# Robotic lawn mower for gardens up to 800 m²

**Who needs it and why**
- Home owners who want a cut lawn without burying a boundary wire.
- We supply it to a large garden-tool maker, which reopens our price every year.

**What it must do**
- Mow 800 m² within two days, working 8 hours a day.
- Cut a strip at least 160 mm wide.
- Cut at any height the owner sets from 25 to 50 mm, without tools, in steps of 10 mm or finer.
- Climb grass slopes of 40%, and turn on the spot without tearing the turf.
- Take a 300 N push on the middle of the nose, 150 mm above the lawn.

**Limits**
- No larger than 650 × 450 × 330 mm (length, width, height), and no heavier than 13 kg.
- Lives outdoors in sun, rain and wet clippings. Electronics sealed to IP66.
- Safety to IEC 60335-2-107. Blades stand still within 2 s of a stop command or a lift.

**What it must fit**
- Our battery pack: 21.6 V, 5 Ah, 125 × 75 × 45 mm, 0.7 kg, charged at 2.5 A.
- Our dock. Its plug is 70 mm wide and 25 mm high, floats sideways, and is centred 125 mm above the lawn. Two fixed contact faces look at each other, 38 mm apart, with flared tips. They reach 15 mm into the mower's nose.
- Bought modules for satellite positioning and camera vision.

**Volume, cost and making**
- 50,000 a year.
- Factory cost aim: 290 euros in the first year, then 3% less each year.
- We mould plastics and assemble garden appliances.
- Each piece gets one set of tools; we can't pay for left-hand and right-hand versions of the drives.
- Final assembly is by hand, with screwdrivers and simple presses.

**Design reasoning**

## What the slope and the lawn ask

1. **Pushing force: 53 N.** I budget 11.7 kg, or 115 N. A 40% slope is 21.8°, so the weight pulls back with 115 × 0.371 = 43 N. Rolling in grass adds about a tenth of the 107 N on the wheels.

2. **Mowing rate.** A 180 mm cut at 0.59 m/s with a fifth lost to overlap gives 0.085 m²/s, so 800 m² takes 2.6 h of mowing. At an estimated 6 A the 5 Ah pack lasts 0.83 h and recharges in 2 h. With three recharges the job takes about 9 h of the 16 allowed. An hour more for each recharge, as its current tapers off, would still leave 4 h.

## Keeping grip with the nose uphill

3. **Three driven wheels, two large in front and one small under the tail.** I estimate the centre of mass 104 mm behind the front axle and 146 mm high; the tail wheel is 294 mm behind that axle. Nose up on 40%, the tail carries (104 + 0.4 × 146) / 294 = 55%, leaving 48 N on the front pair.
   - Front drive with a free castor would need a friction of 53 / 48 = 1.1, which grass doesn't give. Stronger motors wouldn't help.
   - Four driven wheels would grip, but add a drive, and fixed wheels scrub the turf in a turn.
   - Driving all three needs 53 / 107 = 0.5 overall. Rated forces are 2 × 2.8 / 0.125 + 1.2 / 0.060 = 65 N. If the front tyres grip less than 0.7, the tail drive must go above its rating, toward its 2.5 N·m peak.

4. **Battery behind the cutter.** Nose down, the tail keeps (104 − 58) / 294 = 16% of the load. Moving the pack forward to the drive board's place, 269 mm away, would shift the centre of mass 0.7 × 269 / 11.7 = 16 mm and leave 10%.

5. **Front wheels 250 mm across.** The arch over them reaches 259 mm and the shell about 276 mm, which leaves room for the top controls under 330 mm. TPU treads with two staggered rows of 24 lugs are moulded over PA6-GF30 cores.

## One drive for three wheels

6. **A geared hub drive, 87 mm across and 82 mm long, partly inside each wheel.** The motor gives 0.42 N·m. A fixed-carrier planetary stage (10, 38 and 86 teeth) multiplies by 8.6 to 3.6 N·m, against 2.8 N·m rated at the front wheel. Without gears the motor would have to be almost seven times stronger.
   - With the drives wholly inboard of the wheels and their inner ends where they are now, the mower would be 2 × (103 + 82 + 42) = 454 mm wide, over the limit.
   - The tail uses the same drive at a lower current. That makes 150,000 identical drives a year, which the cost aim and the tool budget both want.

7. **Bearings and axle.** The middle of a front tread is only 3.5 mm from the middle of the outer bearing. A 50 N wheel load acts 76 mm from the axle's mount, so the M12 axle end sees 3.8 N·m, about 40 MPa on its hollow core. A side force of 0.7 × 50 = 35 N at the lawn adds 35 × 0.125 = 4.4 N·m, which makes about 80 MPa; 303 yields from about 190 MPa. The nut's preload and knocks come on top and are to be worked out. The axle is stainless 303; the motor's lead leaves through its 6 mm bore.

## Turning without tearing turf

8. **A steered tail wheel, ±95°.** At 90° it rolls round the middle of the front axle. Its tread is centred on the kingpin. Twisting it at standstill takes about 0.7 × 59 N × 12.5 mm = 0.5 N·m. A 1 N·m worm gear motor through an 18:36 gear pair gives 1.9 N·m after losses. The motor's current is limited to 1.15 A, to keep a jammed wheel from stripping the plastic gears. At that peak of 3.5 N·m a tooth takes 3.5 / 0.027 = 130 N, about 37 MPa at the pinion's root; whether warm, moist gears stand this repeatedly must be calculated before release.

9. **Kingpin.** Two 6804 bearings stand 22 mm apart. A side force of 41 N at the lawn puts 41 × 192 / 22 = 360 N on the lower one, the more heavily loaded. The 8 mm bore passes the tail motor's lead.

10. **Lift sensing by the same kingpin.** It slides down 6 mm when the tail is lifted, and two Hall sensors see its magnet go. A lifted nose is sensed as tilt. Tilt alone can't tell that from a 40% climb until the front wheels are over 100 mm up (294 × 0.371), so each front axle mount must also sense when its wheel loses its load. How, and what that costs in stiffness, is to be worked out.

## Cutting grass, not stones or fingers

11. **A direct-driven disc with three swinging blades.** 0.2 N·m at 2,800 rpm is 59 W, and the tips run at 26 m/s. A fixed bar would meet a stone with its whole mass; these 2.5 g blades fold back. Each pulls on its screw with 0.0025 × 0.0725 × 293² = 16 N.

12. **A guard that rides with the motor.** It stays 4 mm below the blades at every height. Its front comb has 11 mm slots for the grass and teeth 4 mm thick at the foot. In aluminium, it also cools the motor.

13. **Height by a hand knob.** A motor, driver and sensor would cost more and save the owner only an occasional turn. Nine notches over 320° give 20 to 60 mm in 5 mm steps. The screw's 45 mm lead is too steep to hold itself, so a spring detent does.

## Keeping water out and taking knocks

14. **One sealed tub for battery and main boards.** The key and light boards sit outside it, under the top controls; the wheel motors' Hall boards are sealed in the hubs. Lacquer is no seal against water jets, so both outside boards are potted in silicone as the top is built, once their leads are soldered. It fills the keypad's hem behind the key board, 1 mm deep; the keypad closes the front, over sealed switches. The light board lies in a clear bed that stands 2 mm over it; only its inner 12 mm, under the light ring's flange, stay bare, so they carry no copper. The silicone is a two-part paste that doesn't run, since nothing dams it at this board's rim or over the deck's three lead holes. It is spread under the board, which is then pressed down on its posts and covered. The satellite antenna sits on top of the lid, so it is bought sealed to IP66. The tub is PP-GF30, closed by a polycarbonate lid that lets radio through. A silicone cord is squeezed 0.9 mm of its 4 mm; 16 screws stand no more than 120 mm apart. An EPDM bellows closes the opening round the moving cutter.

15. **A separate outer skin.** The shell is ASA, which stands sunlight; the low skirt is PP and the light ring PC, which both need UV-stabilised grades, not yet specified.

16. **A sprung bumper.** It yields 6 mm, then two posts land on the tub's lugs with 150 N each. The push acts 35 mm above the posts. Each post's two lugs, 42 mm apart, take that tilt with 300 × 35 / 42 / 2 = 125 N each.

## Making at 50,000 a year

- **Covers, wheels, tub and lid:** injection moulded, with draft and walls mostly of 2 to 3 mm.
- **Hub housings, axle mounts, fork and guard:** die-cast A380. Only seats, faces and holes are machined; each hub housing's seats are bored in one chucking.
- **Planet pins:** pressed into both motor case and planet carrier. The two are reamed together, because separately made hole patterns wouldn't reliably match.
- **Gears:** hobbed steel sun, moulded acetal planets, sintered ring.
- **Blades, detent spring and contacts:** stamped from strip.
- **Bought:** motors, bearings, shaft seals, battery, camera, antennas, computer and connectors.

## Assembly and service

1. Build three hub drives. Nut two to their mounts; screw the tail wheel to the third, then fix it in the fork.
2. Fit grommets, bellows, guide rods, cutter and guard to the tub.
3. Screw in the steering head, push the fork's kingpin up through it, and fit the circlip.
4. Fit bumper, front drives, boards, battery and leads. Motor leads pass their grommets before their plugs go on.
5. Close the lid and test for leaks.
6. Plug in the top's two leads. Fit shell, skirt, knob, front wheels, and last the disc with its blades.

Blades change from below with a 3 mm key. The top's leads reach with the shell held 120 mm up.

## Check against the brief

- **800 m² in two days:** about 9 h by calculation; current in grass to be tested.
- **Cutting width:** met, 180 mm.
- **Cutting height:** met, 20 to 60 mm in 5 mm steps.
- **40% slope:** force met, 65 N against 53 N, or 59 N at the 13 kg limit; grip on wet grass to be tested.
- **Turning on the spot:** met in geometry; turf wear to be tested.
- **300 N push:** to be tested, above all the tub's lugs.
- **Size:** 562 × 396 × 297 mm without the brakes; to be checked with them, with 54 mm of width to spare.
- **Mass:** 11.7 kg by budget without the brakes, 1.3 kg under the limit; to be weighed with them.
- **Outdoor life, IP66, IEC 60335-2-107 and the 2 s blade stop:** not met yet for a lifted nose (10) and for standing still after a stop on a steep slope (below); UV-stabilised grades are still to be specified (15); all else to be tested.
- **Battery, dock and bought modules:** met; the pack has 0.5 mm play a side, and the recess about 5 mm round the plug. The mower's contacts stand 38.9 mm apart over their crests, so the dock's faces at 38 mm press each in by 0.5 mm.
- **Cost:** not costed, neither the 290 euros nor the yearly 3%; both sums are due before release. The shared drive, hand knob and direct-driven disc serve it.
- **Tools and labour:** tools met in layout; both sides share one drive, mount and wheel. The housings close with screws, but nuts, circlip, soldered leads and silicone need more than screwdrivers and presses; the factory has still to be asked.

One weak spot I don't accept: there is no parking brake, so after a stop the mower can creep on a steep slope. Each of the three hub drives needs a brake that a spring applies when the current goes, since the front pair alone would need a friction of 43 / 48 = 0.9 with the nose uphill; torque, room, current, mass and cost are to be worked out.

Trade-offs I accept:
- Changing the battery means taking off knob, shell and lid.
- Motor case and planet carrier are replaced only as a pair.
- The light board is bonded to the deck and replaced only with it. So are the key board, the stop switch and the lead to the lid, whose wires end under its silicone.

The model below still lacks the brakes and the front lift sensing. I won't release it for production without both: they protect people.

design.py (build123d, millimetres) builds the pieces and their assembly, and ends with product, the parts list, where each made piece names the folder of its shop programs. Its other words: bodies: what moves as one, the first standing still; joins: how the copies of a body hold; joints: a tree, each at 0 in the pose drawn; holds_by: the pair that keeps a setting, or hand, or load; lifted: off the floor for this move; stops: copies that meet at the end of a range; couples: gears, screws, belts and cables; followers: pushed along until they touch; rolls: how it runs on the floor; springs: their two ends; cables: drawn only; order: each copy with the way it comes from, and how far; show: about six seconds of the product at work; along: threaded on before the wire is fixed; bends: pressed aside as the other moves; in_place: wound, tied or threaded where it sits; yearly: how many are made in a year; spec: the ratings, loads, sizes and flows of such a product; drives: what moves each axis; tolerances: datums, sizes and fits that matter, by piece. Part 1 of 4:

FILE: design.py
"""Robotic lawn mower with three driven wheels. x runs to the tail; the origin lies on the lawn under the main axle."""

import functools
import math

from build123d import *


WALL, THICK = 2.5, 3  # covers; shell and chassis
DRAFT, FINE_DRAFT = 1, 0.6
SEAM = 0.5  # gap between neighbouring covers
BOTH = (-1, 1)
UP = (Align.CENTER, Align.CENTER, Align.MIN)
DOWN = (Align.CENTER, Align.CENTER, Align.MAX)
CUT = Mode.SUBTRACT
SMALL, MEDIUM, LARGE = 2.9, 3.5, 4.2  # thread-forming screws
PILOT = {SMALL: 2.3, MEDIUM: 2.8, LARGE: 3.3}
BOSS = {SMALL: 6, MEDIUM: 7.2, LARGE: 8.6}
CLEAR = {SMALL: 3.3, MEDIUM: 4, LARGE: 4.7, 3: 3.4, 4: 4.5, 5: 5.5}
BEARINGS = {"686": (6, 13, 5), "696": (6, 15, 5), "6801": (12, 21, 5), "6902": (15, 28, 7), "6804": (20, 32, 7)}  # ISO 15: bore, outside, width


def paired(*points):
    """Each point on the left and on the right."""
    return [(x, side * y, *rest) for x, y, *rest in points for side in BOTH]


def polar(r, angle, x=0, y=0):
    return (x + r * math.cos(math.radians(angle)), y + r * math.sin(math.radians(angle)))


def circled(r, count, start=0, x=0, y=0):
    return [polar(r, start + 360 * k / count, x, y) for k in range(count)]


# Main wheels; z = 0 is the outer face
WHEEL_R, ROOT_R, FACE_R = 125, 116, 97
AXLE_Z = WHEEL_R
WHEEL_Y, WHEEL_W, TREAD_T = 198, 42, 3.5
LUGS, LUG_ROOT, LUG_TIP, LUG_PHASE, LUG_STAGGER = 24, 7.5, 4.5, -2, 6
STAR_DEPTH = 8
STAR_MOUTH = ((86, 94, 5), (86.5, 73.5, 5), (54, 67, 4))  # one of five arms: radius, angle, corner
STAR_FLOOR = ((78, 89.5, 3), (78.5, 77.5, 3), (46, 73.5, 3))
CAP_R, CAP_H, CAP_WALL, CAP_HOOKS, HOOK_W, HOOK_T, HOOK_BARB, HOOK_SLIT = 24, 7.5, 1.6, 4, 7, 1.1, 0.5, 1
CORE_RIBS = 10

# Hub drive, the same in all three wheels; z runs outward from the drum's neck
HUB_LONG, HUB_R, HUB_BOLT_R, HUB_BOLTS, WHEEL_BOLT_R, WHEEL_BOLTS = 82, 43.5, 38.5, 6, 16, 4
HUB_Y = WHEEL_Y - STAR_DEPTH - 2 * WALL - HUB_LONG
MODULE, SUN, PLANET, RING, SHIFT, PLANETS = 0.8, 10, 38, 86, 0.4, 3  # 8.6 : 1
ORBIT = MODULE * (SUN + PLANET) / 2
RING_Z, RING_W, RING_R, GEAR_W, PIN_D, PIN_Z, PIN_LONG = 60, 10, 42, 8, 6, 55.5, 18
NECK_R, NECK_Z, DRUM_R, HUB_SEAL, CAP_SEAL = 17, 14.5, 34.5, (15, 26, 7), (12, 19, 3)
WHEEL_PILOT_R, WHEEL_PILOT_H, SCREW_SEAL = 12, 2.3, (3.2, 6, 0.5)
AXLE_D, AXLE_BORE, AXLE_THREAD, AXLE_PITCH, AXLE_FLATS, AXLE_SEAT = 15, 6, 12, 1.25, 10, 14
AXLE_END, AXLE_SHOULDER, AXLE_RUNOUT, AXLE_TOP, AXLE_MOUTH, LUG_T = -15.5, -2, -6.5, 28, 7.2, 6
COVER_Z, CASE_Z, CASE_FLOOR_Z, CASE_R, CASE_BOLT_R, CASE_BOLTS = 25, 28, 55, 28, 29.5, 3
STATOR_D, STATOR_BORE, STACK, STACK_Z, WINDING, ROTOR_BORE = 50, 35, 14, 50, 4, 26
TUBE_R, TUBE_Z, TUBE_LIP_Z, SHAFT_D, SHAFT_Z = 10, 41, 59, 6, 34
CARRIER_Z, CARRIER_T, CARRIER_R, STUB_Z, STUB_END, STUB_TAP = 70, 4, 25, 75, 89, 11.4
CARRIER_LEGS, WAVE_SPRING = circled(21, PLANETS, 60), (12.2, 15, 0.25, 1.3)  # inside, outside, strip, height as drawn
CAGE_KEY_AT, CAGE_KEY_D, CAGE_KEY_H, CAGE_KEY_PLAY, CAGE_KEY_DRAFT = CARRIER_LEGS[1], 2.6, 3, 0.5, 5  # a nose on one leg of the carrier, in a pocket of the motor case
PRESS, SEAT_FIT, GLUE = 0.04, 0.004, 0.05  # tight across; tight a side under a ball bearing; play a side for glue

# The body's skin, in stations from nose to tail: belt (x, y), shoulder (x, y, z), crest (x, y, z), rim of the deck (x, y), fullness of the valley
STATIONS = [
    ((-182, 0), (-178, 0, 181), (-166, 0, 201), (-88, 0), -0.02),
    ((-180, 55), (-175, 54, 183), (-163, 50, 203), (-87, 29), -0.02),
    ((-174, 108), (-168, 105, 187), (-155, 96, 208), (-85, 57), -0.02),
    ((-160, 154), (-152, 149, 196), (-138, 132, 219), (-79, 82), -0.02),
    ((-130, 184), (-122, 178, 213), (-109, 155, 237), (-65, 101), 0),
    ((-85, 194), (-78, 188, 245), (-70, 165, 257), (-41, 116), 0.05),
    ((-30, 197), (-28, 191, 268), (-26, 168, 275), (-8, 129), 0.1),
    ((30, 198), (30, 192, 269), (30, 170, 276), (36, 139), 0.1),
    ((90, 197), (90, 191, 250), (90, 171, 262), (88, 145), 0.06),
    ((150, 194), (150, 187, 237), (149, 168, 244), (145, 148), 0),
    ((210, 189), (209, 182, 226), (206, 160, 241), (202, 146), 0),
    ((270, 178), (267, 171, 217), (259, 147, 238), (254, 135), 0),
    ((322, 156), (317, 149, 214), (301, 123, 237), (294, 112), 0),
    ((358, 116), (351, 110, 215), (324, 88, 236), (314, 80), 0),
    ((375, 60), (366, 58, 217), (335, 45, 236), (324, 41), 0),
    ((380, 0), (370, 0, 218), (338, 0, 236), (327, 0), 0),
]
BELT_Z, HEM_Z, DECK_Z = 170, 155, 238
SHOULDER_BLEND, CREST_BLEND = 6, 5
ARCH_R, ARCH_BAND = 134, 9
NOSE_SEAM_Z = 171
SPLIT_Z, SPLIT_RISE, SPLIT_START = 158.5, 0.0465, 139  # the line between shell and skirt climbs from the arch toward the tail
FLANGE_W = 13  # the ledge that carries the deck

# Skirt
SKIRT_Z, WAIST_Z, SILL_Z = 50, 130, 75
RECESS_DROP, RECESS_BEVEL = 27, 6
RECESS_FRONT, RECESS_LEAN, RECESS_CORNER = 173, 24, 30  # foot of its front edge, the edge's lean, its radius
SILL_FRONT, SKIRT_RIBS, SKIRT_RIB_W = 243, (190, 210), 9
SKIRT_SCREWS = paired((232, 160), (314, 132), (350, 72))

# Bumper: rows of (z, inset from the belt)
FRAME_ROWS = ((NOSE_SEAM_Z - SEAM, 0), (166, 0.3), (158, 3.8), (94, 8.3))
BUMPER_ROWS = ((162, 0.5), (94, 5.3), (84, 4), (73, 1.5), (63, 8))
BUMPER_TOP, BUMPER_HALF, CHEEK_Z = 159, 140, 94
PORT_HALF, PORT_Z, PORT_H, PORT_X, PORT_BEZEL = 41, 125, 36, -156, 4  # the charging recess
BUMPER_TRAVEL, POST_Y, POST_Z, POST_LUGS, POST_SEAT_X = 6, 101, 115, (-128, -86), -160  # the cheeks stay 3 clear of the treads
POST_D, POST_END_D, POST_STEP_X, POST_YAW, LUG_HALF = 16, 12, -100, 3, 13  # the rear holes are slots, so that a knock on a corner swings the bumper
LUG_FRONT, LUG_BACK = POST_LUGS[0] - 0.1, POST_LUGS[1] + THICK + 0.1
BUMPER_SCREWS = [(side * y, z, x) for y, z, x in ((66, 110, -159), (132, 136, -148)) for side in BOTH]  # y, z, and the boss's end
MAGNET, MAGNET_Y, MAGNET_Z, MAGNET_X = (8, 4), 58, 143, -146
CONTACT_Y, CONTACT_T, CONTACT_W, CONTACT_HOLE = 26, 0.61, 14, 6
CONTACT_FOLDS = (13, (100, 1.5), 11, (-35, 1.5), 4)  # straights, and bends as (angle, inside radius)

# Top
KNOB_X, KNOB_R, KNOB_Z, KNOB_RIM_Z, KNOB_TOP_Z, KNOB_FLAT_R = 58, 95, 273, 280.5, 295, 51
KNOB_WELL_Z, KNOB_RIBS, NOTCH_R, NOTCHES = 289, 8, 30, 9  # a notch and a tick for each 5 mm of cutting height
KNOB_TURN = 360 * (NOTCHES - 1) / NOTCHES
TICK_W, TICK_DEEP, TICK_R, END_POST_R, END_POST_D, END_POST_TOP = 1.2, 0.4, 92, 44, 10, 278
PLINTH_R, PLINTH_Z = 93, 265
LIGHT_TOP_Z, LIGHT_SCREWS = 272, circled(57.5, 4, 45)
DECK_EDGE = [(22, 252), (22, 252), (21, 252), (19, 252), (17, 252), (16, 252), (15, 253), (15, 253), (16, 254), (19, 255), (21, 256), (22, 257), (23, 258), (24, 259), (24, 260), (24, 261)]  # inset and height at each station
DECK_BOW = [0.08] * 4 + [0.04, 0, -0.03, -0.05, -0.06, -0.07] + [-0.09] * 6  # the flank is full at the front and hollow at the tail
DECK_TOP_Z, DECK_CROWN, DECK_CROWN_X = 264, 0.3, 170  # the flat top: the deck's outline, scaled and shifted
DECK_SCREWS = paired((-30, 88), (140, 119), (268, 97))
STOP_R, STOP_W, STOP_ARC, STOP_Z, STOP_TOP, STOP_TRAVEL, STOP_WELL_Z = 113, 24, 35, 251, 271, 3.5, 247.5
SWITCH_H, SWITCH_TRAVEL = 5.2, 3.5
STEM_Z = STOP_WELL_Z + SWITCH_H + 0.3  # pressed at one end, the button rocks on its loose posts and still moves the switch 1 mm
STOP_POSTS, STOP_AT = [polar(STOP_R, -90 + side * 12) for side in BOTH], polar(STOP_R, -90)
KEY_X, KEY_PITCH, KEY_D, KEY_BOARD_Z, KEY_TOP, KEY_SPIGOT, KEY_SCREWS = -57, 17, 11, 240, 254.5, 5.2, paired((0, 39))
KEYS, KEY_MAT = {name: (0, (k - 1.5) * KEY_PITCH) for k, name in enumerate(("mow", "ok", "home", "power"))}, 1.5
DETENT_T, DETENT_W, DETENT_Z, DETENT_HOLES = 0.61, 8, 269, (4, 12)
DETENT_FOLDS = (31.6, (45, 2.5), 5.2, (-90, 2.5), 2.5)  # as free: its nose stands 0.5 into the notch's floor
DETENT_REACH = 39.2  # from its root end to the crest of its nose
POD_Z, POD_TILT, POD_ROUND, POD_WALL = 204, 11, 3.5, 2
POD_ROWS = [(POD_Z, -150, -93, 29), (254, -148, -122, 22)]  # z, front, back, half width
POD_PAD, POD_PAD_H, WINDOW_BEZEL = (-156, -100, 39), 1.2, 2.2  # the low pad round the pod: front, back, half width
POD_SCREWS = paired((-120, 38))
LENS_Z, WINDOW_W, WINDOW_H, GLASS_X, GLASS_T = 235, 28, 16, -148.1, 0.7
BRACKET_T, BRACKET_X, BRACKET_FOLDS, CAMERA_SCREWS = 1.21, -114, (12, (90, 1.5), 38), paired((0, 7.5))

# Chassis
FLOOR_Z, SUMP_Z, RIM_Z, TRAY_Z = 156, 78, 184, 124
TUB_FRONT, TUB_BACK, TUB_HALF, TUB_CORNER = -140, 340, 110, 45
SUMP_BOX, SUMP_WAIST, SUMP_R = (-136, -33, 87), 58, 96.5  # inside: front, back, half width
BATTERY, BATTERY_X, BATTERY_PLAY, PAD = (75, 125, 45), 191, 0.5, (30, 70, 4)  # behind the cutter, where it loads the tail wheel
APRON = [(140, 100), (140, 173, 8), (268, 160, 80), (338, 124, 50), (363, 50, 90)]
OUTRIGGER = [(-135, 80), (-135, 135, 12), (-84, 135, 10), (-72, 100)]
LID_CORNERS = [polar(TUB_CORNER + 8, angle, x, TUB_HALF - TUB_CORNER) for angle, x in ((135, TUB_FRONT + TUB_CORNER), (45, TUB_BACK - TUB_CORNER))]
LID_SCREWS = paired((-148, 45), (-60, 118), (60, 118), (175, 118), (262, 118), (348, 38), *LID_CORNERS)
TOWERS = paired((-122, 123, 210), (162, 152, 223), (290, 132, 222))  # x, y, top
MOUNT_Y, MOUNT_T, MOUNT_HOLES = HUB_Y + AXLE_SHOULDER, 4, [(x, y) for x in (-19, 19) for y in (9, 28)]
LID_Z, DOME_Z, GUARD_Y = 197, 234.5, 150
WING = [(-126, RIM_Z), (-108, 224, 40), (-42, 254, 60), (0, 256, 60), (84, 235, 50), (112, 208, 30), (126, RIM_Z)]  # side view of the wall behind each wheel
DOME_FOOT, DOME_TOP = (-88, 334, 100, 40), (-55, 320, 66, 34)  # front, back, half width, corner
HOOD, HOOD_Z = (250, 310, 42, 16), 247  # room for the tail wheel's lead to twist and drop
CORD_W, CORD_H, CORD_SQUEEZE = 3.1, 4, 0.9
SOUND_VENT = (-114, -69, LID_Z - WALL + THICK)  # over the buzzer
LEAD_Y, CHARGE_LEAD_Z, VENT_AT = 72, 148, (228, -82)
CHARGE_LEAD_X, MOTOR_LEAD, SIGNAL_LEAD, DECK_LEAD, WIRE, CHARGE_WIRE, BATTERY_WIRE, TWIN = -138.9, 4.5, 3, 4, 1.5, 2.2, 3.4, 1.5
LID_LEADS = {"deck": (128, 28, DOME_Z), "camera": (-112, 66, LID_Z), "antenna": (165, 12, DOME_Z)}
LID_SOCKET, LID_PLUG = (8, 0.5, 9, 8), (12, 18, 24)  # M8 (IEC 61076-2-104): thread, pitch, height over and under the panel's face; the angled plug's width, height and reach
COMPUTER_X, COMPUTER, ANTENNA_X, RADIOS = -6, (72, 56, 14), 215, paired((165, 47))
COMPUTER_SCREWS, ANTENNA_SCREWS, COMPUTER_Z = [(x, y) for x in (-32, 32) for y in (-24, 24)], paired((0, 27)), 221

# Boards
BOARD_T = 1.6
DRIVE_BOARD, DRIVE_BOARD_AT, DRIVE_BOARD_HOLES = (100, 176), (-78, 0, 165), paired((-32, 51), (27, 51))
SENSOR_BOARD, SENSOR_BOARD_AT, SENSOR_BOARD_HOLES = (18, 128), (-123, 0, 137), paired((3.5, 30))
LIFT_BOARD, LIFT_BOARD_AT, LIFT_BOARD_HOLES = (27, 27), (5.5, 27, 215), [(-4.5, 9), (8.5, 9)]  # from the kingpin
KEY_BOARD, KEY_BOARD_X, KEY_LEAD_X, LIGHT_BOARD, LIGHT_BOARD_Z = (30, 88), 4, 14, (53, 88), 266  # from the row of keys
DECK_LEADS, DECK_LEAD_R = {"keys": 180, "lid": 250, "stop": 290}, 71  # where leads are soldered into the light board and potted
MOTOR_SOCKETS = {"left wheel": (43, -72), "tail wheel": (43, -30), "cutter": (43, 30), "right wheel": (43, 72)}  # on the drive board
BRIDGES = {name: (17, y) for name, (_, y) in MOTOR_SOCKETS.items()}
BRIDGE, SINK, SINK_FINS = (11, 15.9, 3.5), (25, 25, 15), 7  # HSSOP-36 with its slug on top, and the heat sink on it
POWER_SOCKETS = {"battery": (41, 0), "steering": (-3, 51), "charge": (-43, 27)}
BATTERY_PIN_PITCH = 5.7
BATTERY_SOCKET_HOLES = [*((side * BATTERY_PIN_PITCH / 2, 0, 1.8) for side in BOTH), *paired((3.2, 6.2, 3))]  # x, y, diameter
SIGNAL_SOCKETS = {"lift": (-45, 42), "bumper": (-45, -24), "encoder": (-45, -40), "computer": (-45, -60), "deck": (-45, 4)}
SIGNAL_POLES = {"lift": 4, "bumper": 5, "encoder": 6, "computer": 8, "deck": 10}  # no plug fits another job's socket
PLUGS = {"motor": (7.4, 15.6, 9.9, 15), "battery": (12.5, 8, 14.8, 22), "steering": (7.4, 6.6, 9.9, 15), "charge": (7.4, 9.6, 9.9, 15),
         **{name: (4.5, 2 * poles + 1.9, 6, 8) for name, poles in SIGNAL_POLES.items()}}  # socket's width, length and height; height with its plug
SENSOR_SOCKET, LIFT_SOCKET = (-3, -42), (-1.5, -0.5)

# Cutter and its height
CUT_X, CUT_Z, CUT_RANGE = 116, 40, (20, 60)
BLADE_LONG, BLADE_W, BLADE_T, BLADE_HEEL, BLADE_HOLE, BLADE_BEVEL, BLADE_LAND, BLADES = 35, 18, 0.61, 9, 6.5, 15, 0.08, 3
PIVOT_R, PIVOT_D, PIVOT_LONG, PIVOT_HEAD, PIVOT_THREAD, RELIEF = 63.5, 5.5, 1.2, (9.5, 2.6), 6, (3, 1.1)
DISC_R, DISC_Z, DISC_HUB_Z, DISC_BOLT_R = 75, CUT_Z + PIVOT_LONG, 53, 15
SPINDLE_D, SPINDLE_FLAT, SPINDLE_SEAL, MOTOR_D, MOTOR_LONG, MOTOR_BOLT_R, MOTOR_TAP, MOTOR_PILOT, SCREW_GLAND = 8, 3, (10, 22, 7), 57, 58, 19, 8, 1.5, 1.2
CUP_R, CUP_Z, CUP_TOP, CUP_EYE_R, CUP_EYE_FLAT, ARM_Z, SLEEVE_TOP = 32, 71, 171, 24.1, 22.5, 157, 190
GUARD_R, GUARD_TOP, GUARD_FOOT, GUARD_WALL, GUARD_SEAT_Z, SPINDLE_SEAL_Z = 96, 57, CUT_Z - 4, 2.4, 68.5, 65
COMB, COMB_PITCH, COMB_GAP, COMB_TOP = 14, 10, 11, 51  # slots that let the grass in, but no finger
COMB_R, COMB_TOP_R, COMB_BACK = 97.6, 97, 30  # the comb's thicker wall: at its foot and its top, and how far before the spindle it ends
WELL_R, WELL_Z, WELL_SCREWS = 66, 122, circled(57, 8, 22.5)
ROD_D, ROD_LONG, RODS = 8, 100, paired((74, 42))  # on either side of the nut and a little aft of it, so that the carrier does not cock
BELLOWS_R, BELLOWS_WALL, BELLOWS_FOLDS, BELLOWS_LIP = (37, 46), 1.2, 4, 1.5
SCREW_ROOT, SCREW_LEAD = 16, (CUT_RANGE[1] - CUT_RANGE[0]) * 360 / KNOB_TURN  # the whole range in less than one turn
SCREW_COLLAR_Z, SCREW_TOP, SCREW_END_D, SCREW_END_FLAT, SCREW_END_Z = 219, 256, 11, 4.3, 237
NUT_Z, NUT_TOP, NUT_R, NUT_ARC, NUT_RIB = 180.5, 204, (13, 19.5), 340, (2.5, 3.2)  # the nut's one helical rib: its middle, and its thickness inside and outside
PEG_D, PEG_PITCH = 7, 11  # two pegs on the screw straddle the rib

# Steering and the tail wheel
TAIL_X, TAIL_R, TAIL_ROOT_R, TAIL_W, TAIL_LUGS, STEER = 294, 60, 55.5, 50, 16, 95
TAIL_MID = 35  # the tail wheel's middle, along its hub
FORK_HALF, FORK_Y = (STUB_END - AXLE_SHOULDER) / 2, TAIL_MID - (STUB_END + AXLE_SHOULDER) / 2  # the legs stand off centre, which leaves room for the lead
FORK_W, FORK_FOOT_Z, CROWN_Z, CROWN_TOP, FORK_LEAD_Z, FORK_LEAN = 32, 47, 142, 153, 130, 1
LEAD_COVER_SCREWS, LEAD_COVER_WALL = [(side * 11.3, 35) for side in BOTH], 2  # up the leg from the axle
KINGPIN_D, KINGPIN_BORE, KINGPIN_MOUTH, KINGPIN_FOOT, KINGPIN_FOOT_Z, KINGPIN_COLLAR, KINGPIN_TOP, KINGPIN_FLAT = 15, 8, 9.2, 16, 137, 24, 223, 6.3
WHEEL_DROP, LIFT_MAGNET = 6, (15.1, 24, 4)  # when the mower is lifted, the kingpin slides down in the steering gear
KINGPIN_SEAL, LOWER_BEARING_Z, HEAD_Z, HEAD_FOOT_Z, HEAD_R, HEAD_RING_Z = (24, 32.4, 7), 167, 193, 154, 18.7, 157
HEAD_NOSE_Z, HEAD_NOSE_ANGLE = 152, 20  # the tube's lead-in
STEER_MODULE, PINION, STEER_GEAR, STEER_GEAR_Z, PINION_W, GEAR_FLANGE = 1.5, 18, 36, 203, GEAR_W - 0.5, 1.5
PINION_X = -STEER_MODULE * (PINION + STEER_GEAR) / 2
HEAD_SCREWS = [(26, -28), (26, 28), (-48, -30), (-10, 46)]
WORM_SCREWS = [(PINION_X + x, y) for x in (-15, 15) for y in (-13, 35)]
ENCODER_SCREWS = [(x, -28) for x in (-8, 8)]
LIFT_POSTS = [(LIFT_BOARD_AT[0] + x, LIFT_BOARD_AT[1] + y) for x, y in LIFT_BOARD_HOLES]


# ---------------------------------------------------------------- drawing aids


def outline(points):
    """A flat face through (u, v) or (u, v, corner radius)."""
    face = Face(Wire.make_polygon([p[:2] for p in points]))
    for u, v, radius in (p for p in points if len(p) > 2):
        face = face.fillet_2d(radius, [face.vertices().sort_by_distance((u, v, 0))[0]])
    return face if face.normal_at().Z > 0 else -face


def turned(points):
    """A solid of revolution about z through (r, z)."""
    return Solid.revolve(Plane.XZ * outline(points), 360, Axis.Z)


def peg(d, z0, z1, at=(0, 0), draft=DRAFT):
    """A round peg or core pin, d across at its tip z1 and wider toward its root z0."""
    root = d / 2 + abs(z1 - z0) * math.tan(math.radians(draft))
    return Pos(*at) * turned([(0, z0), (root, z0), (d / 2, z1), (0, z1)])


def bore(d, z0, z1, at=(0, 0), lead=0.4, draft=0):
    """A hole, d across at its chamfered mouth z0, that runs to z1."""
    way, taper = math.copysign(lead, z1 - z0), (abs(z1 - z0) - lead) * math.tan(math.radians(draft))
    return Pos(*at) * turned([(0, z0), (d / 2 + lead, z0), (d / 2, z0 + way), (d / 2 - taper, z1), (0, z1)])


def drafted(face, z0, z1, draft=DRAFT):
    """A flat outline at z0, drawn to z1 and narrowing as it goes."""
    return Solid.extrude_taper(Pos(0, 0, z0) * (face if z1 > z0 else -face), (0, 0, z1 - z0), draft)


def rib(a, b, z0, z1, root=2):
    """A rib from a to b that stands on z0."""
    side = (Vector(b) - Vector(a)).normalized().cross(Vector(0, 0, root / 2))
    return drafted(outline([tuple(Vector(p) + side * s)[:2] for p, s in ((a, 1), (b, 1), (b, -1), (a, -1))]), z0, z1, FINE_DRAFT)


def across(points, y0=-250, y1=250):
    """The side view (x, z) drawn out across the mower."""
    return Solid.extrude(Plane.XZ.offset(-y0) * outline(points), (0, y1 - y0, 0))


def lengthwise(points, x0, x1):
    """The front view (y, z) drawn out along the mower."""
    return Solid.extrude(Plane.YZ.offset(x0) * outline(points), (x1 - x0, 0, 0))


def pad(x0, x1, y0, y1, r, z=0):
    return Pos(0, 0, z) * outline([(x0, y0, r), (x1, y0, r), (x1, y1, r), (x0, y1, r)])


def flatted(d, flat):
    """A round with a flat toward +x."""
    y = math.sqrt(d * d / 4 - flat * flat)
    return Face(Wire([Edge.make_three_point_arc((flat, y), (-d / 2, 0), (flat, -y)), Edge.make_line((flat, -y), (flat, y))]))


def oblong(long, wide, r, z=0):
    return pad(-long / 2, long / 2, -wide / 2, wide / 2, r, z)


def mirrored(half):
    """A symmetric outline from its points on one side."""
    return [*half, *((x, -y, *rest) for x, y, *rest in half[::-1])]


def mirrored_across(half):
    """A symmetric front view (y, z) from its points on one side."""
    return [*half, *((-y, *rest) for y, *rest in half[::-1])]


def lofted(faces):
    return Solid.make_loft([f.outer_wire() for f in faces], ruled=True)


def gear(module, teeth, shift=0.0, thinner=0.1, tip=1.0, root=1.25):
    """An involute wheel of 20 degrees, with a tooth on +x."""
    pressure = math.radians(20)
    pitch = module * teeth / 2
    base, low, high = pitch * math.cos(pressure), pitch - (root - shift) * module, pitch + (tip + shift) * module
    involute = lambda a: math.tan(a) - a
    half = lambda r: math.degrees((module * (math.pi / 2 + 2 * shift * math.tan(pressure)) - thinner) / (2 * pitch) + involute(pressure) - involute(math.acos(min(base / r, 1))))
    start, step, edges = max(base, low), 360 / teeth, []
    flank = [start, 0.55 * start + 0.45 * high, high]
    for a in (k * step for k in range(teeth)):
        for side in BOTH:
            edges.append(Edge.make_three_point_arc(*(polar(r, a + side * half(r)) for r in flank)))
            if low < start:
                edges.append(Edge.make_line(polar(low, a + side * half(low)), polar(start, a + side * half(low))))
        edges.append(Edge.make_line(polar(high, a - half(high)), polar(high, a + half(high))))
        edges.append(Edge.make_line(polar(low, a + half(low)), polar(low, a + step - half(low))))
    face = Face(Wire(edges))
    return face if face.normal_at().Z > 0 else -face


def thread(section, degrees):
    """A length of the height nut's right-hand helix from +x, with the section (r, z)."""
    path = Wire([Edge.make_helix(SCREW_LEAD, SCREW_LEAD * degrees / 360, NUT_R[0])])
    return Solid.sweep(Plane.XZ * outline(section), path, is_frenet=True)


def folded(folds, thickness):
    """The edge view of a bent strip, whose underside starts along +x."""
    place, faces = Location(), []
    for fold in folds:
        if isinstance(fold, tuple):
            angle, radius = fold
            centre = (0, thickness + radius if angle > 0 else -radius, 0)
            faces.append(place * Face.revolve(Edge.make_line((0, 0), (0, thickness)), abs(angle), Axis(centre, (0, 0, math.copysign(1, angle)))))
            place = place * Pos(*centre) * Rot(0, 0, angle) * Pos(0, -centre[1])
        else:
            faces.append(place * outline([(0, 0), (fold, 0), (fold, thickness), (0, thickness)]))
            place = place * Pos(fold, 0)
    return [Plane.XZ * f for f in faces]


def ring(points):
    """A closed, symmetric curve through points from nose to tail."""
    first, last = abs(points[1].Y), abs(points[-2].Y)
    return Wire([Edge.make_spline([Vector(p.X, side * p.Y, p.Z) for p in points], [(0, side * first, 0), (0, -side * last, 0)], parameters=list(range(len(points))), scale=False) for side in BOTH])


def hull(bands):
    """A solid of bands, each lofted through two or three rings; the first and last rings are flat."""
    faces = [f for band in bands for f in Shell.make_loft([ring(r) for r in band], ruled=len(band) == 2).faces()]
    return Solid(Shell([Face(ring(bands[0][0])), *faces, Face(ring(bands[-1][-1]))])).fix()


def run(points, k):
    """The way a ring runs at station k."""
    if k in (0, len(points) - 1):
        return Vector(0, 1 if k == 0 else -1, 0)
    return ((points[k + 1] - points[k]).normalized() + (points[k] - points[k - 1]).normalized()).normalized()


def inward(points, k):
    return run(points, k).cross(Vector(0, 0, 1)).normalized()


def sunk(rings, depth):
    """The rings, which climb the outside, moved square to the surface by depth; the top ring stays flat."""
    moved = []
    for i, points in enumerate(rings):
        row = []
        for k, p in enumerate(points):
            legs = [(b[k] - a[k]).normalized() for a, b in zip(rings[max(i - 1, 0):i + 1], rings[max(i, 1):i + 2])]
            normals = [run(points, k).cross(leg).normalized() for leg in legs]
            normal = sum(normals, Vector()).normalized()
            row.append(p + normal * (depth / normal.dot(normals[0])))
        moved.append(row)
    moved[-1] = [Vector(p.X, p.Y, rings[-1][0].Z - depth) for p in moved[-1]]
    return moved


def blend(before, corner, after, size):
    """Three rings that round a corner ring."""
    a = [c + (p - c).normalized() * size for p, c in zip(before, corner)]
    b = [c + (p - c).normalized() * size for p, c in zip(after, corner)]
    return a, [(p + c * 2 + q) / 4 for p, c, q in zip(a, corner, b)], b


def bowed(a, b, bow):
    """The ring midway between two others, bowed outward by that share of their distance."""
    return [(p + q) / 2 - run(a, k).cross(q - p) * (bow[k] if isinstance(bow, list) else bow) for k, (p, q) in enumerate(zip(a, b))]


BELT = [Vector(*s[0], BELT_Z) for s in STATIONS]
DECK_RIM = [Vector(*s[3], DECK_Z) for s in STATIONS]


def split_z(x):
    return SPLIT_Z + SPLIT_RISE * x


def split_line(drop=0.0):
    return [(x, split_z(max(x, SPLIT_START)) - drop) for x in (0, SPLIT_START, 460)]


def inset(base, z, flank, tail=None):
    """A ring inside base, at height z (a number, or a function of x); the inset runs from flank to tail as the outline turns aft."""
    depths = [flank if tail is None else flank + (tail - flank) * max(-inward(base, k).X, 0) for k in range(len(base))]
    points = [p + inward(base, k) * d for k, (p, d) in enumerate(zip(base, depths))]
    return [Vector(p.X, p.Y, z(p.X) if callable(z) else z) for p in points]


def faceted(rings):
    return hull(list(zip(rings, rings[1:])))


def arch(radius=ARCH_R, y0=-250, y1=250):
    return Solid.make_cylinder(radius, y1 - y0, Plane((0, y0, AXLE_Z), z_dir=(0, 1, 0), x_dir=(0, 0, -1)))


# ---------------------------------------------------------------- the skin


@functools.cache
def shell_skin(depth=0.0):
    """Flanks, shoulders, wheel humps and the valley between them, depth under the outside."""
    shoulder, crest = ([Vector(*s[i]) for s in STATIONS] for i in (1, 2))
    hem = [Vector(p.X, p.Y, HEM_Z) - inward(BELT, k) * 0.8 for k, p in enumerate(BELT)]
    low, high = blend(hem, shoulder, crest, SHOULDER_BLEND), blend(shoulder, crest, DECK_RIM, CREST_BLEND)
    rings = [hem, bowed(hem, low[0], 0.012), *low, *high, bowed(high[2], DECK_RIM, [s[4] for s in STATIONS]), DECK_RIM]
    r = sunk(rings, depth)
    r[0] = [Vector(p.X, p.Y, HEM_Z - depth) for p in r[0]]
    return hull([r[0:3], r[2:5], r[4:6], r[5:8], r[7:10]])


def hit(solid, point, way):
    """Where a line from point first meets the solid."""
    return min((p for p, _ in solid.find_intersection_points(Axis(point, way))), key=lambda p: (p - Vector(point)).length)


def arch_band(skin, angles, side, proud=1.0):
    """The flat band that frames a wheel arch, standing proud of the skin."""
    sections = []
    for angle in angles:
        spots = [polar(r, angle, 0, AXLE_Z) for r in (ARCH_R - 1, ARCH_R + ARCH_BAND - 2, ARCH_R + ARCH_BAND + 1)]
        ys = [abs(hit(skin, (x, 300, z), (0, -1, 0)).Y) for x, z in spots]
        corners = [(0, proud), (1, proud), (2, -0.8), (0, -0.8)]
        sections.append(Wire.make_polygon([(spots[i][0], side * (ys[i] + out), spots[i][1]) for i, out in corners]))
    return Solid.make_loft(sections)


def arches():
    return [arch(ARCH_R, -260, WHEEL_W - WHEEL_Y - 4), arch(ARCH_R, WHEEL_Y - WHEEL_W + 4, 260)]


def below_shell():
    """All that lies under the shell's lower edge, and the wheel arches."""
    edge = [(-260, NOSE_SEAM_Z), (0, NOSE_SEAM_Z), *split_line()]
    return [across([*edge, (460, 0), (-260, 0)]), *arches()]


def raked(foot, top, corner, y_mid, bevel):
    """All that lies aft of an edge which leans back from foot and rounds into top. The edge is bevelled where it crosses the flank at y_mid."""
    lean = math.tan(math.radians(RECESS_LEAN))

    def side_view(y, shift):
        front, high = lambda z: foot - shift + (z - SKIRT_Z) * lean, top + max(bevel, 0) * shift / 2
        return Plane.XZ.offset(-y) * outline([(front(20), 20), (460, 20), (460, high + 44), (front(high), high, corner)])

    return lofted([side_view(side * (y_mid + out), bevel * out) for side, out in ((-1, 16), (-1, -16), (1, -16), (1, 16))])


@functools.cache
def skirt_skin(depth=0.0):
    """The skirt, depth under the outside: a proud belt and front panel, a recess, and a sill along the recess's foot."""
    under = lambda drop: lambda x: split_z(x) - drop + 0.45 * depth
    rows = lambda *given: faceted([inset(BELT, z, flank + depth, tail + depth) for z, flank, tail in given])
    proud = rows((40 - depth, 4.5, 2.3), (190 + depth, -0.5, -0.8))
    hollow = rows((30, 8.5, 3), (WAIST_Z, 10, 12.6), (under(RECESS_DROP + RECESS_BEVEL), 9.7, 12.3), (under(RECESS_DROP - 1), -0.4, 8.5), (under(-4), -1.5, -1), (205, -6, -6))
    sill = rows((25, 4.9, 1.6), (SILL_Z - 3 - 0.4 * depth, 5.9, 2.9), (SILL_Z + 7 - 0.4 * depth, 12, 11))
    recess = raked(RECESS_FRONT - 0.5 * depth, split_z(215) - RECESS_DROP - 4 + 0.45 * depth, RECESS_CORNER, 183 - depth, 1)
    return proud.cut(recess.cut(hollow, sill & raked(SILL_FRONT + 0.5 * depth, SILL_Z + 3, 9, 175 - depth, -1)))


def skirt_rib(foot, side):
    """A raked rib at the foot of the recess."""
    lean, high = math.tan(math.radians(RECESS_LEAN)), SILL_Z + 2 - SKIRT_Z
    y = abs(hit(skirt_skin(), (foot + 10, 300, SILL_Z - 10), (0, -1, 0)).Y)
    view = lambda g: outline([(foot - g - 3 * lean, SKIRT_Z - 3), (foot + SKIRT_RIB_W + g - 3 * lean, SKIRT_Z - 3), (foot + SKIRT_RIB_W + g + high * lean, SKIRT_Z + high + g, 2.5 + g), (foot - g + high * lean, SKIRT_Z + high + g, 2.5 + g)])
    sweep_in = lambda out: Plane((foot + 10, side * (y + out), 0), x_dir=(1, -side * 0.115, 0), z_dir=(-side * 0.115, -1, 0))
    return lofted([sweep_in(out) * Pos(-foot - 10, 0) * view(g) for out, g in ((-1.3, 1.5), (1.8, -0.5))])


@functools.cache
def nose_skin(rows, depth=0.0):
    """A band round the nose through rows of (z, inset); an inner one runs past both ends."""
    past = [-depth if k == len(rows) - 1 else depth * (k == 0) for k in range(len(rows))]
    return faceted([inset(BELT, z + more, d + depth) for (z, d), more in zip(rows, past)][::-1])


def ahead_of_wheels():
    return across([(-260, 0), (-165, 0), (-100, 105), (-100, 260), (-260, 260)]).cut(*arches())


def bumper_view(grow=0.0):
    """Front view of the dark bumper: a broad panel whose foot runs on under the grey cheeks."""
    half = [(BUMPER_HALF + grow, BUMPER_TOP + grow, 16), (BUMPER_HALF + 24 + grow, CHEEK_Z + grow, 14), (230, CHEEK_Z + grow), (230, 40)]
    return lengthwise(mirrored_across(half), -240, -90)


@functools.cache
def deck_skin(depth=0.0):
    """The dark deck: a low lip, a hollow flank, an edge and a crown."""
    lip = inset(DECK_RIM, DECK_Z + 1, 0.6)
    edge = [Vector(*tuple(p + inward(DECK_RIM, k) * d)[:2], z) for k, (p, (d, z)) in enumerate(zip(DECK_RIM, DECK_EDGE))]
    top = [Vector(DECK_CROWN_X + p.X * DECK_CROWN, p.Y * DECK_CROWN, DECK_TOP_Z) for p in DECK_RIM]
    flank = bowed(lip, edge, DECK_BOW)
    a, m, b = blend(flank, edge, top, 3)
    r = sunk([lip, flank, a, m, b, bowed(b, top, 0.012), top], depth)
    foot = [p + (p - q) * 0.4 for p, q in zip(r[0], r[1])]
    return hull([[[Vector(p.X, p.Y, DECK_Z - 4) for p in foot] if depth else inset(DECK_RIM, DECK_Z, 0.5), r[0]], r[0:3], r[2:5], r[4:7]])


def pod_skin(depth=0.0):
    (z0, front0, back0, half0), (z1, front1, back1, half1) = POD_ROWS
    foot = pad(front0 + depth, back0 - 1.15 * depth, depth - half0, half0 - depth, 8 - depth, z0)
    top = Pos(front1, 0, z1 - depth) * Rot(0, -POD_TILT, 0) * pad(depth, back1 - front1 - depth, depth - half1, half1 - depth, 7 - depth)
    pod = lofted([foot, top])
    return pod.fillet(POD_ROUND - depth, pod.faces().sort_by(Axis.Z)[-1].edges())


# ---------------------------------------------------------------- covers


def deck_opening():
    """The opening under the deck, with an ear for each of the deck's screws."""
    edge = Face(ring(inset(DECK_RIM, DECK_Z - THICK - 2, FLANGE_W)))
    ears = [Pos(x, y, DECK_Z - THICK - 2) * Rot(0, 0, math.degrees(math.atan2(y, x - max(min(x, 215), 25)))) * pad(-8, 30, -8, 8, 7.5) for x, y in DECK_SCREWS]
    return Solid.extrude(edge.cut(*ears).face(), (0, 0, THICK + 4))


def make_shell():
    skin = shell_skin()
    bosses = [peg(BOSS[LARGE], z + 30, z, (x, y), FINE_DRAFT) for x, y, z in TOWERS] + [peg(BOSS[MEDIUM], DECK_Z, POD_Z + WALL, p, FINE_DRAFT) for p in POD_SCREWS]
    with BuildPart() as shell:
        add(skin)
        add([arch_band(skin, range(15, 166, 15), side) for side in BOTH])
        add(shell_skin(-POD_PAD_H) & drafted(pad(*POD_PAD[:2], -POD_PAD[2], POD_PAD[2], 14), POD_Z - 6, DECK_Z, 3))
        add(shell_skin(THICK).cut(*bosses), mode=CUT)
        add(below_shell(), mode=CUT)
        add([deck_opening(), pod_skin(-0.3)], mode=CUT)
        add([bore(PILOT[LARGE], z, z + 11.5, (x, y)) for x, y, z in TOWERS] + [bore(PILOT[MEDIUM], POD_Z + WALL, POD_Z + 14, p) for p in POD_SCREWS], mode=CUT)
        with Locations(*[(*p, DECK_Z + 1) for p in DECK_SCREWS]):
            Cylinder(CLEAR[MEDIUM] / 2, THICK + 2, align=DOWN, mode=CUT)
    return shell.part


def skirt_ear(x, y):
    """An ear at the skirt's waist, which reaches out to the wall."""
    return Pos(x, y) * Rot(0, 0, math.degrees(math.atan2(y, x - 205 - 0.25 * (x - 205)))) * drafted(pad(-8, 30, -10, 10, 7), WAIST_Z, WAIST_Z + THICK)


def make_skirt():
    skin = skirt_skin()
    with BuildPart() as skirt:
        add(skin)
        add([skirt_rib(foot, side) for foot in SKIRT_RIBS for side in BOTH] + [arch_band(skin, range(-35, 26, 12), side, 0.8) for side in BOTH])
        add(skirt_skin(WALL).cut(*[skirt_ear(*p) for p in SKIRT_SCREWS]), mode=CUT)  # ears
        add(across([(460, SKIRT_Z), (60, SKIRT_Z), *split_line(SEAM)]).cut(arch(y0=-260, y1=260)), mode=Mode.INTERSECT)
        with Locations(*[(*p, WAIST_Z - 1) for p in SKIRT_SCREWS]):
            Cylinder(CLEAR[LARGE] / 2, THICK + 2, align=UP, mode=CUT)
    return skirt.part


def port(grow, x0, x1):
    """The charging recess, which narrows toward the back."""
    return Plane.YZ * Pos(0, PORT_Z) * drafted(oblong(2 * (PORT_HALF + grow), PORT_H + 2 * grow, 5 + grow), x0, x1, 2)


def make_bumper_frame():
    """The grey band and cheeks under the nose's seam. It rides on two sprung posts and carries the magnets that report a bump."""
    aft = lambda solids: [Plane.YZ * s for s in solids]
    posts, magnets = [(side * POST_Y, POST_Z) for side in BOTH], [(side * MAGNET_Y, MAGNET_Z) for side in BOTH]
    shoulder, end, top, foot = LUG_FRONT - BUMPER_TRAVEL, LUG_BACK, FRAME_ROWS[0][0], FRAME_ROWS[-1][0]
    inside = [s for p in posts for s in (peg(25, -185, POST_SEAT_X, p), peg(POST_D + 2.6, -185, shoulder, p, FINE_DRAFT), peg(POST_D - 0.6, -185, POST_STEP_X, p, FINE_DRAFT))]
    inside += [peg(MAGNET[0] + 3.5, -185, MAGNET_X, p) for p in magnets] + [peg(13, -185, x + WALL, (y, z)) for y, z, x in BUMPER_SCREWS]
    cores = [s for p in posts for s in (peg(POST_D - 6.4, -190, POST_STEP_X - THICK, p, FINE_DRAFT), peg(5, POST_STEP_X - THICK, end - 15, p), peg(POST_D - 3.6, -190, shoulder - 2 * THICK, p, FINE_DRAFT), peg(19, -190, POST_SEAT_X - THICK, p), bore(PILOT[LARGE] + 0.1, end, end - 13, p, draft=FINE_DRAFT))]
    cores += [s for p in magnets for s in (peg(MAGNET[0] - 1.5, -190, MAGNET_X - MAGNET[1] - 2, p), bore(MAGNET[0] + 2 * GLUE, MAGNET_X, MAGNET_X - MAGNET[1], p, 0.3))]
    cores += [s for y, z, x in BUMPER_SCREWS for s in (peg(8, -190, x, (y, z)), peg(CLEAR[MEDIUM], x - 1, x + WALL + 1, (y, z), 0))]
    cheek = nose_skin(((top + 20, FRAME_ROWS[0][1]), (top - 2, 0.3), FRAME_ROWS[2], FRAME_ROWS[3], (foot - 20, FRAME_ROWS[-1][1] + 1.4)))
    with BuildPart() as frame:
        add(nose_skin(FRAME_ROWS))
        add([arch_band(cheek, range(157, 198, 5), side) & across([(-200, foot + 0.5), (-100, foot + 0.5), (-100, top - 0.5), (-200, top - 0.5)]) for side in BOTH])
        add(nose_skin(FRAME_ROWS, WALL).cut(*aft(inside)), mode=CUT)
        add(ahead_of_wheels(), mode=Mode.INTERSECT)
        add(aft([peg(POST_END_D - 0.4, POST_STEP_X, end, p, FINE_DRAFT) for p in posts]))
        add([*aft(cores), port(WALL + 0.6, -190, -150)], mode=CUT)
    return frame.part


def make_bumper():
    """The dark pad on the nose, with the charging recess."""
    inside = [Plane.YZ * peg(BOSS[MEDIUM], -185, x, (y, z)) for y, z, x in BUMPER_SCREWS] + [port(WALL, -190, PORT_X + WALL)]
    with BuildPart() as bumper:
        add([nose_skin(BUMPER_ROWS), nose_skin(BUMPER_ROWS, -0.8) & port(PORT_BEZEL, -190, PORT_X - 10)])
        add(nose_skin(BUMPER_ROWS, WALL).cut(*inside), mode=CUT)
        add(ahead_of_wheels() & bumper_view(), mode=Mode.INTERSECT)
        add([port(0, -190, PORT_X), *(Plane.YZ * bore(PILOT[MEDIUM], x, x - 11.5, (y, z)) for y, z, x in BUMPER_SCREWS)], mode=CUT)
        with BuildSketch(Plane.YZ.offset(PORT_X)):  # ribs that keep the contacts square
            with Locations((0, PORT_Z)):
                with GridLocations(2 * CONTACT_Y, CONTACT_W + 2, 2, 2):
                    Rectangle(10, 1.5)
        extrude(amount=-1.5)
        with BuildSketch(Plane.YZ.offset(PORT_X)):
            with Locations((-CONTACT_Y, PORT_Z), (CONTACT_Y, PORT_Z)):
                Circle(CLEAR[3] / 2)
        extrude(amount=WALL, mode=CUT)
    return bumper.part


def stop_outline(grow=0.0):
    """The stop button from above: an arc round the knob."""
    with BuildSketch() as plan:
        with BuildLine() as middle:
            CenterArc((0, 0), STOP_R, -90 - STOP_ARC / 2, STOP_ARC)
        SlotArc(middle.line.edge(), STOP_W + 2 * grow)
    face = plan.face()
    return face if face.normal_at().Z > 0 else -face

def make_deck():
    at = Pos(KNOB_X, 0)
    keys = [(KEY_X, y) for _, y in KEYS.values()]
    key_z, well_floor = KEY_BOARD_Z + BOARD_T, STOP_WELL_Z - WALL
    detent, index_z = [(x - DETENT_REACH, NOTCH_R) for x in DETENT_HOLES], hit(deck_skin(), (KNOB_X + PLINTH_R + 3, 0.1, 300), (0, 0, -1)).Z
    inside = [peg(BOSS[MEDIUM], 270, DECK_Z, p, FINE_DRAFT) for p in DECK_SCREWS] + [s for _, y in KEY_SCREWS for s in (peg(7.6, 270, key_z + KEY_MAT - 0.3, (KEY_X, y), FINE_DRAFT), peg(KEY_SPIGOT, key_z + 2, key_z, (KEY_X, y)))]
    inside += [at * drafted(stop_outline(3.2), 270, well_floor), *(at * peg(BOSS[SMALL], 270, PLINTH_Z - 8, p, FINE_DRAFT) for p in (*LIGHT_SCREWS, detent[1]))]
    with BuildPart() as deck:
        add([deck_skin(), at * peg(2 * PLINTH_R, DECK_Z + 6, PLINTH_Z)])
        add(deck_skin(WALL).fuse(at * peg(2 * (PLINTH_R - WALL), DECK_Z + 2, PLINTH_Z - WALL)).cut(*inside), mode=CUT)
        add([at * peg(BOSS[SMALL], PLINTH_Z, LIGHT_BOARD_Z, p) for p in LIGHT_SCREWS] + [at * peg(BOSS[SMALL], PLINTH_Z, DETENT_Z, p) for p in detent])
        add([at * peg(2.8, DETENT_Z, DETENT_Z + 1.5, detent[0]), at * peg(END_POST_D, PLINTH_Z, END_POST_TOP, (END_POST_R, 0))])  # the post ends the knob's turn
        add(at * peg(END_POST_D - 4.4, PLINTH_Z - WALL, END_POST_TOP - 2, (END_POST_R, 0)), mode=CUT)
        add(at * drafted(outline([(PLINTH_R + 3, 0), (PLINTH_R + 11, -3), (PLINTH_R + 11, 3)]), PLINTH_Z, index_z - TICK_DEEP, 1), mode=CUT)  # the mark that the ticks are read by
        add(at * drafted(stop_outline(0.9), 270, STOP_WELL_Z), mode=CUT)
        add([bore(PILOT[MEDIUM] + 0.1, DECK_Z, max(DECK_Z + 11.5, hit(deck_skin(WALL), (*p, 300), (0, 0, -1)).Z - 0.5), p, draft=FINE_DRAFT) for p in DECK_SCREWS] + [bore(PILOT[SMALL], key_z, key_z + 9, (KEY_X, y), 0.2) for _, y in KEY_SCREWS], mode=CUT)
        add([at * bore(PILOT[SMALL], LIGHT_BOARD_Z, LIGHT_BOARD_Z - 7.5, p) for p in LIGHT_SCREWS] + [at * bore(PILOT[SMALL], DETENT_Z, DETENT_Z - 10, detent[1])], mode=CUT)
        holes = [(at * Pos(*p), 6.6) for p in STOP_POSTS] + [(at * Pos(*STOP_AT), 12.2), (at, 23)] + [(at * Pos(*polar(DECK_LEAD_R, a)), 18) for a in DECK_LEADS.values()] + [(Pos(*p), KEY_D + 0.8) for p in keys]
        add([place * peg(d, DECK_Z + 5, 270, draft=0) for place, d in holes], mode=CUT)
    return deck.part


def make_camera_pod():
    with BuildPart() as pod:
        add(pod_skin())
        with BuildSketch(Plane.XY.offset(POD_Z)):  # ears
            with Locations((POD_SCREWS[0][0], 0)):
                SlotCenterToCenter(2 * POD_SCREWS[1][1], 13, rotation=90)
            with Locations(*POD_SCREWS):
                Circle(CLEAR[MEDIUM] / 2, mode=CUT)
        extrude(amount=WALL)
        add(Plane.YZ * Pos(0, LENS_Z) * drafted(oblong(WINDOW_W + 2 * WINDOW_BEZEL, WINDOW_H + 2 * WINDOW_BEZEL, 4), GLASS_X, GLASS_X - 1.6, 10))
        add(pod_skin(POD_WALL), mode=CUT)
        with BuildSketch(Plane.YZ.offset(GLASS_X)):  # the seat of the glass
            with Locations((0, LENS_Z)):
                RectangleRounded(WINDOW_W + 0.4, WINDOW_H + 0.4, 2.2)
        extrude(amount=-3, mode=CUT)
        with BuildSketch(Plane.YZ.offset(GLASS_X)):
            with Locations((0, LENS_Z)):
                RectangleRounded(WINDOW_W - 4, WINDOW_H - 3, 2)
        extrude(amount=4, mode=CUT)
    return pod.part


def make_camera_bracket():
    foot, (_, radius), upright = BRACKET_FOLDS
    with BuildPart() as bracket:
        for face in folded(BRACKET_FOLDS, BRACKET_T):
            extrude(face, amount=11, both=True)
        with BuildSketch():
            with Locations((foot / 2 - 0.5, 0)):
                RectangleRounded(foot - 1, 2 * POD_SCREWS[1][1] + 14, 3)
            with Locations(*[(BRACKET_X - x, y) for x, y in POD_SCREWS]):
                Circle(CLEAR[MEDIUM] / 2, mode=CUT)
        extrude(amount=BRACKET_T)
        with BuildSketch(Plane.YZ.offset(foot)):
            with Locations((0, LENS_Z - POD_Z + BRACKET_T)):
                Circle(3)
                with Locations(*[(y, z) for z, y in CAMERA_SCREWS]):
                    Circle(1.2)
        extrude(amount=radius + BRACKET_T + 1, mode=CUT)
    return bracket.part


def screw_end(play=0.0):
    """The height screw's upper end, whose flat keys the knob"""
    taper = (SCREW_TOP - SCREW_END_Z) * math.tan(math.radians(FINE_DRAFT))
    return Rot(0, 0, 90) * lofted([Pos(0, 0, z) * flatted(SCREW_END_D + 2 * (play + more), SCREW_END_FLAT + play + more) for z, more in ((SCREW_END_Z, taper), (SCREW_TOP, 0))])


def hook_slots(z, deep):
    """Slots that the centre cap's hooks pass."""
    return [Rot(0, 0, 45 + 360 * k / CAP_HOOKS) * Solid.extrude(pad(CAP_R - HOOK_T - 1.4, CAP_R + 0.05, -HOOK_W / 2 - 0.4, HOOK_W / 2 + 0.4, 0.3, z), (0, 0, -deep)) for k in range(CAP_HOOKS)]


def make_height_knob():
    well, foot, rim = CAP_R + 0.8, SCREW_END_Z, KNOB_R - 0.15
    lug = 180 - KNOB_TURN / 2 - math.degrees(math.asin((END_POST_D / 2 + 1.1) / END_POST_R))
    with BuildPart() as knob:
        with BuildSketch(Plane.XZ):
            add(outline([(0, foot), (7.8, foot), (8.1, SCREW_TOP - 4), (10.3, SCREW_TOP - 1), (10.9, KNOB_WELL_Z - WALL), (well + WALL, KNOB_WELL_Z - WALL, 1), (well + WALL + 0.2, KNOB_TOP_Z - WALL), (KNOB_FLAT_R - 0.4, KNOB_TOP_Z - WALL),
                         (KNOB_R - WALL - 0.4, KNOB_RIM_Z - 1.8), (KNOB_R - WALL, KNOB_Z), (KNOB_R, KNOB_Z), (rim, KNOB_RIM_Z, 0.8), (KNOB_FLAT_R, KNOB_TOP_Z, 6), (well + 0.2, KNOB_TOP_Z),
                         (well, KNOB_WELL_Z), (8.5, KNOB_WELL_Z, 1), (7.8, SCREW_TOP), (0, SCREW_TOP)]))
        revolve(axis=Axis.Z)
        with BuildSketch(Plane.XZ):  # the detent ring
            Polygon((NOTCH_R - 1, KNOB_Z), (NOTCH_R + 1, KNOB_Z), (NOTCH_R + 1.3, KNOB_TOP_Z - 1), (NOTCH_R - 1.3, KNOB_TOP_Z - 1), align=None)
        revolve(axis=Axis.Z)
        under_top = turned([(0, KNOB_Z), (KNOB_R - 1, KNOB_Z), (KNOB_R - 1.5, KNOB_RIM_Z - 1), (KNOB_FLAT_R, KNOB_TOP_Z - 1), (0, KNOB_TOP_Z - 1)])
        add([rib(polar(NOTCH_R, a), polar(KNOB_R, a), KNOB_TOP_Z, END_POST_TOP + 1, 1.6) & under_top for a in (360 * k / KNOB_RIBS for k in range(KNOB_RIBS))])
        add([rib(polar(NOTCH_R, 180 + side * lug), polar(END_POST_R + 6, 180 + side * lug), KNOB_TOP_Z - 1, KNOB_Z, 2.2) for side in BOTH])  # these meet the deck's post
        add(rib(*(polar(END_POST_R, 180 + side * lug) for side in BOTH), KNOB_TOP_Z - 1, KNOB_Z, 1.6))  # it backs both lugs where the post strikes them
        with Locations((0, 0, KNOB_Z - 1.6)):
            with PolarLocations(NOTCH_R, NOTCHES, 90):
                Cylinder(3, DETENT_W + 2, rotation=(0, 90, 0), mode=CUT)  # wider than the spring, so that its nose also clears the stop lugs
        floor = lambda r: KNOB_RIM_Z + (rim - r) * (KNOB_TOP_Z - KNOB_RIM_Z) / (rim - KNOB_FLAT_R) - TICK_DEEP
        for k in range(NOTCHES):  # the higher the cut, the longer the tick
            inner = TICK_R - 4 - k
            add(Rot(0, 0, KNOB_TURN * (k / (NOTCHES - 1) - 0.5)) * across([(inner, floor(inner)), (TICK_R, floor(TICK_R)), (TICK_R, KNOB_TOP_Z), (inner, KNOB_TOP_Z)], -TICK_W / 2, TICK_W / 2), mode=CUT)
        add([screw_end(GLUE), *hook_slots(KNOB_WELL_Z, WALL)], mode=CUT)
    return knob.part


def cap_slits():
    """They let each hook spring from the cap's top"""
    slit, aside = drafted(outline([(x, y * HOOK_SLIT / 2) for x, y in ((-1.5, -1), (1.5, -1), (1.5, 1), (-1.5, 1))]), 0, CAP_H - CAP_WALL - 0.5, 1), math.degrees((HOOK_W + HOOK_SLIT + 0.2) / 2 / CAP_R)
    return [place * slit for side in BOTH for place in PolarLocations(CAP_R - 0.8, CAP_HOOKS, 45 + side * aside)]


def make_centre_cap():
    """The round cap on each main wheel and on the knob."""
    reach = WALL + 0.15
    with BuildPart() as cap:
        with BuildSketch(Plane.XZ):
            add(outline([(0, CAP_H), (CAP_R - 0.2, CAP_H, 1.2), (CAP_R, 0), (CAP_R - HOOK_T, 0), (CAP_R - CAP_WALL, CAP_H - CAP_WALL, 0.4), (0, CAP_H - CAP_WALL)]))
        revolve(axis=Axis.Z)
        hook = Plane.XZ * outline([(CAP_R - HOOK_T, 0), (CAP_R, 0), (CAP_R, -reach), (CAP_R + HOOK_BARB, -reach), (CAP_R + HOOK_BARB, -reach - 0.4), (CAP_R - 0.4, -reach - 2.2), (CAP_R - HOOK_T + 0.15, -reach - 2.2)])
        arc = math.degrees(HOOK_W / CAP_R)
        with PolarLocations(0, CAP_HOOKS, 45 - arc / 2):
            add(Solid.revolve(hook, arc, Axis.Z))
        add(cap_slits(), mode=CUT)
    return cap.part


def make_light_ring():
    seat, inner, wall = LIGHT_BOARD_Z + BOARD_T, LIGHT_BOARD[0] - 0.5, 2
    with BuildPart() as light:
        with BuildSketch(Plane.XZ):
            add(outline([(inner, seat), (inner + 12, seat), (inner + 12.2, LIGHT_TOP_Z - wall), (KNOB_R - 0.4 - wall, LIGHT_TOP_Z - wall, 0.5), (KNOB_R - 0.2 - wall, PLINTH_Z + 0.2), (KNOB_R - 0.2, PLINTH_Z + 0.2),
                         (KNOB_R - 0.4, LIGHT_TOP_Z, 0.8), (inner + 10.2, LIGHT_TOP_Z, 0.8), (inner + 10, seat + wall), (inner, seat + wall)]))
        revolve(axis=Axis.Z)
        with Locations(*[(*p, seat + wall) for p in LIGHT_SCREWS]):
            Hole(CLEAR[SMALL] / 2, wall)
    return light.part


def make_stop_button():
    wall, foot = 2, STOP_WELL_Z - WALL
    with BuildPart() as button:
        add(drafted(stop_outline(), STOP_Z, STOP_TOP, 2))
        fillet(button.faces().sort_by(Axis.Z)[-1].edges(), 3.5)
        room = drafted(stop_outline(-wall), STOP_Z, STOP_TOP - wall, 2)
        add(room.fillet(1.5, room.faces().sort_by(Axis.Z)[-1].edges()), mode=CUT)
        add([peg(5.6, STOP_TOP - wall, foot, p, FINE_DRAFT) for p in STOP_POSTS] + [peg(5, STOP_TOP - wall, STEM_Z, STOP_AT)])  # guide posts and the stem on the switch
        add([bore(PILOT[SMALL] + 0.1, foot, STOP_TOP - wall, p, 0.4, FINE_DRAFT) for p in STOP_POSTS] + [peg(2, STEM_Z, STOP_TOP - wall, STOP_AT)], mode=CUT)
    return button.part
